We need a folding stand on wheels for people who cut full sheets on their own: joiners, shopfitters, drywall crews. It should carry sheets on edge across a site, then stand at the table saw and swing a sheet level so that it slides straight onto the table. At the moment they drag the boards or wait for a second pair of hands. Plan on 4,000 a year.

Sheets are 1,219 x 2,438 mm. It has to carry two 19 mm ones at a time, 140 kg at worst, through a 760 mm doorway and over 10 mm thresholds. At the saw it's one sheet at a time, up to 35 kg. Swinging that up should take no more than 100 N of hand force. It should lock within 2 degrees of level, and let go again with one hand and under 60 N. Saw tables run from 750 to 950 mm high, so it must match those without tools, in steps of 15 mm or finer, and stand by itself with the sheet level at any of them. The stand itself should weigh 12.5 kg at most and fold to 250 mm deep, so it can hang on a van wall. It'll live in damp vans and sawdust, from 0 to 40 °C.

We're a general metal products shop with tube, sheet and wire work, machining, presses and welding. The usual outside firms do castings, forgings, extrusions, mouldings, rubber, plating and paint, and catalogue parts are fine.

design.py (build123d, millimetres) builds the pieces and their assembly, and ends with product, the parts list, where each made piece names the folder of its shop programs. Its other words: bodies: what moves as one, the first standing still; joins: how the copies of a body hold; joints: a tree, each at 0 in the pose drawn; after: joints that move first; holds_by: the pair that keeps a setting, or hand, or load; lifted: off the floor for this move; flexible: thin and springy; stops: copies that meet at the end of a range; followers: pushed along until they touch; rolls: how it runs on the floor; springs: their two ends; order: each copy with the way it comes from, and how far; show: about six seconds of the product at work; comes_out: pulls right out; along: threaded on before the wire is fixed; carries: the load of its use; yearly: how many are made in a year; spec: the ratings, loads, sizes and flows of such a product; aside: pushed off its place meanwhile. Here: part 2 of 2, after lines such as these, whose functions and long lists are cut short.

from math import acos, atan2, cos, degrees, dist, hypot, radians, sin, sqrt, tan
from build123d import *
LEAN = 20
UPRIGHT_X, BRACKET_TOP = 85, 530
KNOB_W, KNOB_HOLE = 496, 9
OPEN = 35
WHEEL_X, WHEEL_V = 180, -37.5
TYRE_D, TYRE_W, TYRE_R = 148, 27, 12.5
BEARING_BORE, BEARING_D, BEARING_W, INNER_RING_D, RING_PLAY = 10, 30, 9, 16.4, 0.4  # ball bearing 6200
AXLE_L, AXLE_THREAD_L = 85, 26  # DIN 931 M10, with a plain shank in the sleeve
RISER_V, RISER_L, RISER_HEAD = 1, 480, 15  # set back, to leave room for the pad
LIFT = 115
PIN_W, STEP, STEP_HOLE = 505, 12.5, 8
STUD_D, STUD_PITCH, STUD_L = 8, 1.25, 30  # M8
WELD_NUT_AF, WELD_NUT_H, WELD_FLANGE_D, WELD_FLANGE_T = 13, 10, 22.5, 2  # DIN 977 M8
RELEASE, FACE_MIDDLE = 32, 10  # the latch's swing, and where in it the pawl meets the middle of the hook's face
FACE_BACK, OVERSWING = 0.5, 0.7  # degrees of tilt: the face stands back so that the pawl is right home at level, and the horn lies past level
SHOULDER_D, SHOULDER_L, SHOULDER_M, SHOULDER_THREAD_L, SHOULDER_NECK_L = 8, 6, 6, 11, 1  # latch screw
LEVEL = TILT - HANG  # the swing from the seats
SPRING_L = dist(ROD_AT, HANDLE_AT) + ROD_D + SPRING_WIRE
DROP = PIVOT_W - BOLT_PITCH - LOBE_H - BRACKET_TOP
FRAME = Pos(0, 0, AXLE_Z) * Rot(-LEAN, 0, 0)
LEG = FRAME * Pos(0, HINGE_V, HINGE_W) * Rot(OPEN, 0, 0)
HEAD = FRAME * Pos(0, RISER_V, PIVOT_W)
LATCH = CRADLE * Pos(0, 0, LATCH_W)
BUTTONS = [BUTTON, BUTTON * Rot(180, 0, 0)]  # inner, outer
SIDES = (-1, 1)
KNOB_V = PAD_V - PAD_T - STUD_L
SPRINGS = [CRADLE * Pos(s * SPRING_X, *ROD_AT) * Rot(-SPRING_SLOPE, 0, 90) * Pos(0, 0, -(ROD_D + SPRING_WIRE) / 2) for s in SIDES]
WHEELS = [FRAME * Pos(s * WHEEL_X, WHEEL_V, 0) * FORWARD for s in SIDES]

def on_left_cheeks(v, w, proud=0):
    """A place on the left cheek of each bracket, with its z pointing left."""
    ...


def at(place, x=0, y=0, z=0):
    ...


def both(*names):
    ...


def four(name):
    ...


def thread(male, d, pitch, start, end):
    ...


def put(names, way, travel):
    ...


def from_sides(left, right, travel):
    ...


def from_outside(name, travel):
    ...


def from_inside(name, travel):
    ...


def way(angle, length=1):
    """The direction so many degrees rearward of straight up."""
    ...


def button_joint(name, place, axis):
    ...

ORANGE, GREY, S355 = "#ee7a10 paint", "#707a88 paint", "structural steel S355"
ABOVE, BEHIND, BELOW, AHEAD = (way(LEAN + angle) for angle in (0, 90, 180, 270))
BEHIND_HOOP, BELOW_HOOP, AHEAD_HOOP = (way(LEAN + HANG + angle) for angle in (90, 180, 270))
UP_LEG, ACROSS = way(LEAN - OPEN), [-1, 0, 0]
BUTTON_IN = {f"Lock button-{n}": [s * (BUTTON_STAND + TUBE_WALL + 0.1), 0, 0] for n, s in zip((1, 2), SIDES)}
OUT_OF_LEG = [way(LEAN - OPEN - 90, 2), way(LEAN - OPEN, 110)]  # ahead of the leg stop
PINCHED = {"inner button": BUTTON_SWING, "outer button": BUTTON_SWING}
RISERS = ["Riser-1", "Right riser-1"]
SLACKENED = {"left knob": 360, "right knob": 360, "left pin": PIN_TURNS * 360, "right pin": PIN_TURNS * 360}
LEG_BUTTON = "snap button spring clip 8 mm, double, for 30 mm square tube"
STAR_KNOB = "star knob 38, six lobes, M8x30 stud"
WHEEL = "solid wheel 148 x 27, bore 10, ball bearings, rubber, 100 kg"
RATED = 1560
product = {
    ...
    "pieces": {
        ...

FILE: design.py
        "Weld nut": {"bought": "hexagon weld nut with flange DIN 977 M8", "material": "steel", "finish": ORANGE, "grams": 12,
                     "threads": thread(False, STUD_D, STUD_PITCH, 0, WELD_NUT_H)},
        "Tube plug": {"bought": "tube end plug for tube 30 x 30 x 1-2.5", "material": "polyethylene", "finish": "black plastic", "grams": 5},
        "Hoop plug": {"bought": "tube end plug for tube dia. 25.4 x 1-2", "material": "polyethylene", "finish": "#707a88 plastic", "grams": 3},
        "Foot cap": {"bought": "soft tube end cap over tube 30 x 30, 21 long", "material": "rubber", "finish": "black rubber", "grams": 9},

        "Button leaf": {"bought": LEG_BUTTON, "material": "spring steel", "finish": "zinc steel", "grams": 5.3, "flexible": True},
        "Lock button": {"bought": LEG_BUTTON, "material": "steel", "finish": "zinc steel", "grams": 2.4},
        "Knob": {"bought": STAR_KNOB, "material": "pa6, glass-filled", "finish": "black plastic", "grams": 17},
        "Knob stud": {"bought": STAR_KNOB, "material": "zinc steel", "finish": "zinc steel", "grams": 19, "threads": thread(True, STUD_D, STUD_PITCH, 0, -STUD_L)},
        "Latch screw": {"bought": "socket shoulder screw 8 x 6, M6 x 11", "material": "alloy steel 10.9", "finish": "zinc steel", "grams": 10,
                        "threads": thread(True, SHOULDER_M, 1, -SHOULDER_NECK_L, -SHOULDER_THREAD_L)},
        "Hub": {"bought": WHEEL, "material": "PP", "finish": "#e4e3e0 plastic", "grams": 72},
        "Tyre": {"bought": WHEEL, "material": "rubber", "finish": "black rubber", "grams": 195},
        "Bearing outer ring": {"bought": WHEEL, "material": "steel", "finish": "steel", "grams": 22},
        "Bearing inner ring": {"bought": WHEEL, "material": "steel", "finish": "steel", "grams": 32},
        "Axle bolt": {"bought": "hexagon bolt with shank DIN 931 M10x85", "material": "steel 8.8", "finish": "zinc steel", "grams": 62,
                      "threads": thread(True, BEARING_BORE, 1.5, AXLE_THREAD_L - AXLE_L, -AXLE_L)},
        "Axle nut": {"bought": "ISO7040 M10"},
        "Keeper screw": {"bought": "ISO4017 M4x6"},
        "Hinge bolt": {"bought": "ISO4017 M8x45"},
        "Hinge nut": {"bought": "ISO7040 M8"},
        "Hook bolt": {"bought": "ISO4017 M8x40"},
        "Hook nut": {"bought": "ISO7040 M8"},
        "Pivot bolt": {"bought": "ISO4017 M8x45"},
        "Pivot nut": {"bought": "ISO7040 M8"},
        "Latch nut": {"bought": "ISO7040 M6"},
        "Washer": {"bought": "ISO7089 M8"},
        "Latch washer": {"bought": "NYLON M8"},
    },
    "bodies": {
        "frame": ["Base bar-1"],
        "leg": ["Foot bar-1", "Button leaf-1", *both("Leg", "Leg stop", "Foot cap")],
        "inner button": ["Lock button-1"],
        "outer button": ["Lock button-2"],
        "left wheel": ["Hub-1", "Tyre-1", *four("Bearing outer ring")[:2]],
        "right wheel": ["Hub-2", "Tyre-2", *four("Bearing outer ring")[2:]],
        "left knob": ["Knob-1", "Knob stud-1"],
        "right knob": ["Knob-2", "Knob stud-2"],
        "left pin": ["Height pin-1"],
        "right pin": ["Height pin-2"],
        "risers": [*RISERS, *both("Riser foot", "Hook plate", "Hook bolt", "Hook nut", "Pivot bush", "Pivot bolt", "Washer", "Pivot nut"), *four("Hook bush")],
        "cradle": ["Hoop-1", "Cross tube-1", "Top plate-1", "Ledge-1", "Stop bar-1", "Spring rod-1",
                   *both("Side plate", "Hoop plug", "Latch screw", "Latch washer", "Latch nut", "Latch spring")],
        "latch": ["Release handle-1", *both("Latch")],
    },
    "joins": [  # MIG welds, but for the projection-welded nuts
        *[["Base bar-1", piece, "weld"] for piece in both("Upright", "Axle sleeve")],
        ["Lock bracket-1", "Upright-1", "weld"], ["Hinge bracket-1", "Upright-2", "weld"],
        *[[f"Stop plate-{n}", f"Upright-{n}", "weld"] for n in (1, 2)],
        *[[nut, bracket, "weld"] for nut, bracket in zip(four("Weld nut"), 2 * ["Lock bracket-1", "Hinge bracket-1"])],
        *[[f"Leg-{n}", piece, "weld"] for n in (1, 2) for piece in ("Foot bar-1", f"Leg stop-{n}")],
        *[["Hoop-1", piece, "weld"] for piece in ("Cross tube-1", "Top plate-1", "Ledge-1")], ["Cross tube-1", "Top plate-1", "weld"],
        *[[side, piece, "weld"] for side in both("Side plate") for piece in ("Top plate-1", "Stop bar-1", "Spring rod-1")],
        *[["Release handle-1", latch, "weld"] for latch in both("Latch")],
        *[[plug, "Base bar-1", "press"] for plug in both("Tube plug")],
        *[[plug, "Hoop-1", "press"] for plug in both("Hoop plug")],
        *[[cap, "Foot bar-1", "press"] for cap in both("Foot cap")],
        *[[ring, hub, "press"] for ring, hub in zip(four("Bearing outer ring"), sorted(2 * both("Hub")))],  # by the wheel's maker
        *[[foot, riser, "snap"] for foot, riser in zip(both("Riser foot"), RISERS)],
        ["Button leaf-1", "Leg-1", "clamp"],  # the leaf is sprung across the tube's bore and located by its buttons
    ],

    "joints": [
        {"name": "fold", "type": "hinge", "on": "frame", "moves": "leg", "at": at(LEG), "axis": ACROSS, "range": [0, OPEN],
         "after": PINCHED, "holds_by": ["Lock button-2", "Lock bracket-1"], "lifted": True},
        *[button_joint(name, place, way(LEAN - OPEN + s * 90)) for name, place, s in zip(PINCHED, BUTTONS, SIDES)],
        *[{"name": f"{side} wheel", "type": "hinge", "on": "frame", "moves": f"{side} wheel", "at": at(wheel), "axis": BEHIND}
          for side, wheel in zip(("left", "right"), WHEELS)],
        *[{"name": f"{side} knob", "type": "screw", "on": "frame", "moves": f"{side} knob", "at": at(FRAME, s * UPRIGHT_X, KNOB_V, KNOB_W),
           "axis": AHEAD, "pitch": STUD_PITCH, "range": [0, 12 * 360], "comes_out": True} for side, s in zip(("left", "right"), SIDES)],
        *[{"name": f"{side} pin", "type": "screw", "on": "frame", "moves": f"{side} pin", "at": at(place), "axis": ACROSS, "pitch": STUD_PITCH,
           "range": [0, 12 * 360], "comes_out": True} for side, place in zip(("left", "right"), on_left_cheeks(RISER_V, PIN_W))],
        # The height is set unloaded, with the cradle latched level, clear of the knobs. The pads keep it until the pins are screwed in.
        {"name": "height", "type": "slide", "on": "frame", "moves": "risers", "at": at(FRAME, UPRIGHT_X, RISER_V, KNOB_W), "axis": ABOVE, "range": [-DROP, LIFT],
         "after": SLACKENED, "holds_by": ["Pressure pad-1", "Riser-1"]},
        # Going up, the pawls ride over the hooks and drop home before the stop bar meets the horns. Pressing the handle lifts them out.
        {"name": "tilt", "type": "hinge", "on": "risers", "moves": "cradle", "at": at(HEAD), "axis": ACROSS, "range": [0, LEVEL + OVERSWING],
         "holds_by": ["Latch-1", "Hook plate-1"]},
        {"name": "release", "type": "hinge", "on": "cradle", "moves": "latch", "at": at(LATCH), "axis": ACROSS, "range": [0, RELEASE]},
    ],
    "stops": [
        {"joint": "fold", "at": 0, "between": ["Leg stop-1", "Stop plate-1"]},
        {"joint": "fold", "at": OPEN, "between": ["Foot bar-1", "Axle bolt-1"]},
        {"joint": "height", "at": -DROP, "between": ["Hook plate-1", "Guide sleeve-1"]},
        {"joint": "height", "at": LIFT, "between": ["Riser foot-1", "Guide sleeve-1"]},
        {"joint": "tilt", "at": 0, "between": ["Stop bar-1", "Hook plate-1"]},
        {"joint": "tilt", "at": LEVEL + OVERSWING, "between": ["Stop bar-1", "Hook plate-1"]},
        {"joint": "release", "at": 0, "between": ["Latch-1", "Hook plate-1"]},
        {"joint": "release", "at": RELEASE, "between": ["Latch-1", "Spring rod-1"]},
    ],
    "followers": [{"joint": "release", "between": ["Latch-1", "Hook plate-1"], "toward": -1}],
    "springs": [{"copy": copy, "from": ["cradle", at(place)], "to": ["latch", at(place, z=SPRING_L)]} for copy, place in zip(both("Latch spring"), SPRINGS)],

    "order": [  # leg, frame, cradle and latch are each welded and coated before anything is fitted to them
        {"put": ["Foot bar-1"]}, put(both("Leg"), UP_LEG, 30), put(both("Leg stop"), AHEAD, 20), *from_outside("Foot cap", 30),
        {"put": ["Button leaf-1", "Lock button-1"], "path": [BUTTON_IN["Lock button-1"], *OUT_OF_LEG]},
        {"put": ["Lock button-2"], "path": [BUTTON_IN["Lock button-2"], *OUT_OF_LEG]},  # it goes in with its leaf, pinched
        *from_outside("Hinge bush", 40),
        {"group": "frame", "steps": [
            {"put": ["Base bar-1"]}, put(both("Axle sleeve"), AHEAD, 40), put(both("Upright"), ABOVE, 30), put(both("Stop plate"), BEHIND, 30),
            *[step for n, bracket in ((1, "Lock bracket-1"), (2, "Hinge bracket-1")) for step in (
                {"group": f"bracket {n}", "steps": [{"put": [bracket]}, put([f"Weld nut-{n}"], AHEAD, 20), put([f"Weld nut-{n + 2}"], ACROSS, 20)]},
                put([f"@bracket {n}"], AHEAD, 100))],
            *from_outside("Tube plug", 30), put(both("Axle bolt"), BEHIND, 100),
            *[put([f"Hub-{n}", f"Tyre-{n}", f"Bearing inner ring-{n}", *four("Bearing outer ring")[2 * n - 2:2 * n]], AHEAD, 70) for n in (1, 2)],
            put(both("Axle nut"), AHEAD, 30)]},
        {**put(["@frame"], AHEAD, 120), "aside": BUTTON_IN},
        *from_outside("Hinge bolt", 60), *from_inside("Hinge nut", 20),
        *[step for n, riser in zip((1, 2), RISERS) for step in (
            {"group": f"riser {n}", "steps": [
                {"put": [riser]}, put([f"Guide sleeve-{n}"], BELOW, 260), put([f"Riser foot-{n}"], BELOW, 40), put([f"Pressure pad-{n}"], AHEAD, 10)]},
            put([f"@riser {n}"], ABOVE, 260), put([f"Keeper screw-{n}"], ACROSS, 20), put([f"Height pin-{n}"], ACROSS, 30),
            put([f"Knob-{n}", f"Knob stud-{n}"], AHEAD, 25))],
        {"group": "cradle", "steps": [
            {"put": ["Hoop-1"]}, put(["Cross tube-1"], BELOW_HOOP, 600), put(["Ledge-1"], AHEAD_HOOP, 30), put(["Top plate-1"], BEHIND_HOOP, 40),
            put(both("Side plate"), BEHIND_HOOP, 100), put(["Stop bar-1", "Spring rod-1"], [1, 0, 0], 260),
            {"group": "latch", "steps": [{"put": ["Release handle-1"]}, *from_outside("Latch", 20)]}, put(["@latch"], BEHIND_HOOP, 80),
            put(both("Latch washer"), BEHIND_HOOP, 40), *from_inside("Latch screw", 30), *from_outside("Latch nut", 20),
            put(both("Latch spring"), BEHIND_HOOP, 60),  # hooked on one end at a time
            put(both("Hoop plug"), BELOW_HOOP, 30), *from_inside("Pivot bush", 20), *from_inside("Hook plate", 20)]},
        put(["@cradle"], AHEAD, 150), *from_inside("Hook bush", 30), *from_sides("Hook bush-4", "Hook bush-3", 30),
        *from_outside("Hook bolt", 60), *from_inside("Hook nut", 20), *from_outside("Washer", 10), *from_outside("Pivot bolt", 60), *from_inside("Pivot nut", 20),
    ],
    "show": [
        {"move": PINCHED, "seconds": 0.2},
        {"move": {"fold": OPEN}, "seconds": 0.5},
        {"move": {"outer button": 0}, "seconds": 0.1},
        {"move": {"roll": 300}, "seconds": 0.8},
        {"move": PINCHED, "seconds": 0.2},
        {"move": {"fold": 0}, "seconds": 0.5},
        {"move": {"inner button": 0, "outer button": 0}, "seconds": 0.1},
        {"move": {"tilt": LEVEL + OVERSWING}, "seconds": 1.4},
        {"move": {"tilt": LEVEL}, "seconds": 0.1},
        {"move": SLACKENED, "seconds": 0.5},
        {"move": {"height": 5 * STEP}, "seconds": 0.5},
        {"move": dict.fromkeys(SLACKENED, 0), "seconds": 0.5},
        {"move": {"tilt": 0}, "seconds": 0.8},
    ],
    "rolls": {"along": [1, 0, 0], "wheels": [["left wheel", "Tyre-1"], ["right wheel", "Tyre-2"]]},
    "carries": [{"on": ["Ledge-1", "Cross tube-1"], "newtons": RATED}],  # the sheets stand on the ledge and lean on cross tube and hoop
    "spec": {"size": [2 * WHEEL_X + TYRE_D, None, 1040], "grams": 11200,
             "loads": [{"on": "Ledge-1", "newtons": round(RATED * cos(radians(LEAN))), "way": BELOW},
                       {"on": "Hoop-1", "newtons": round(RATED * sin(radians(LEAN))), "way": BEHIND}]},
}
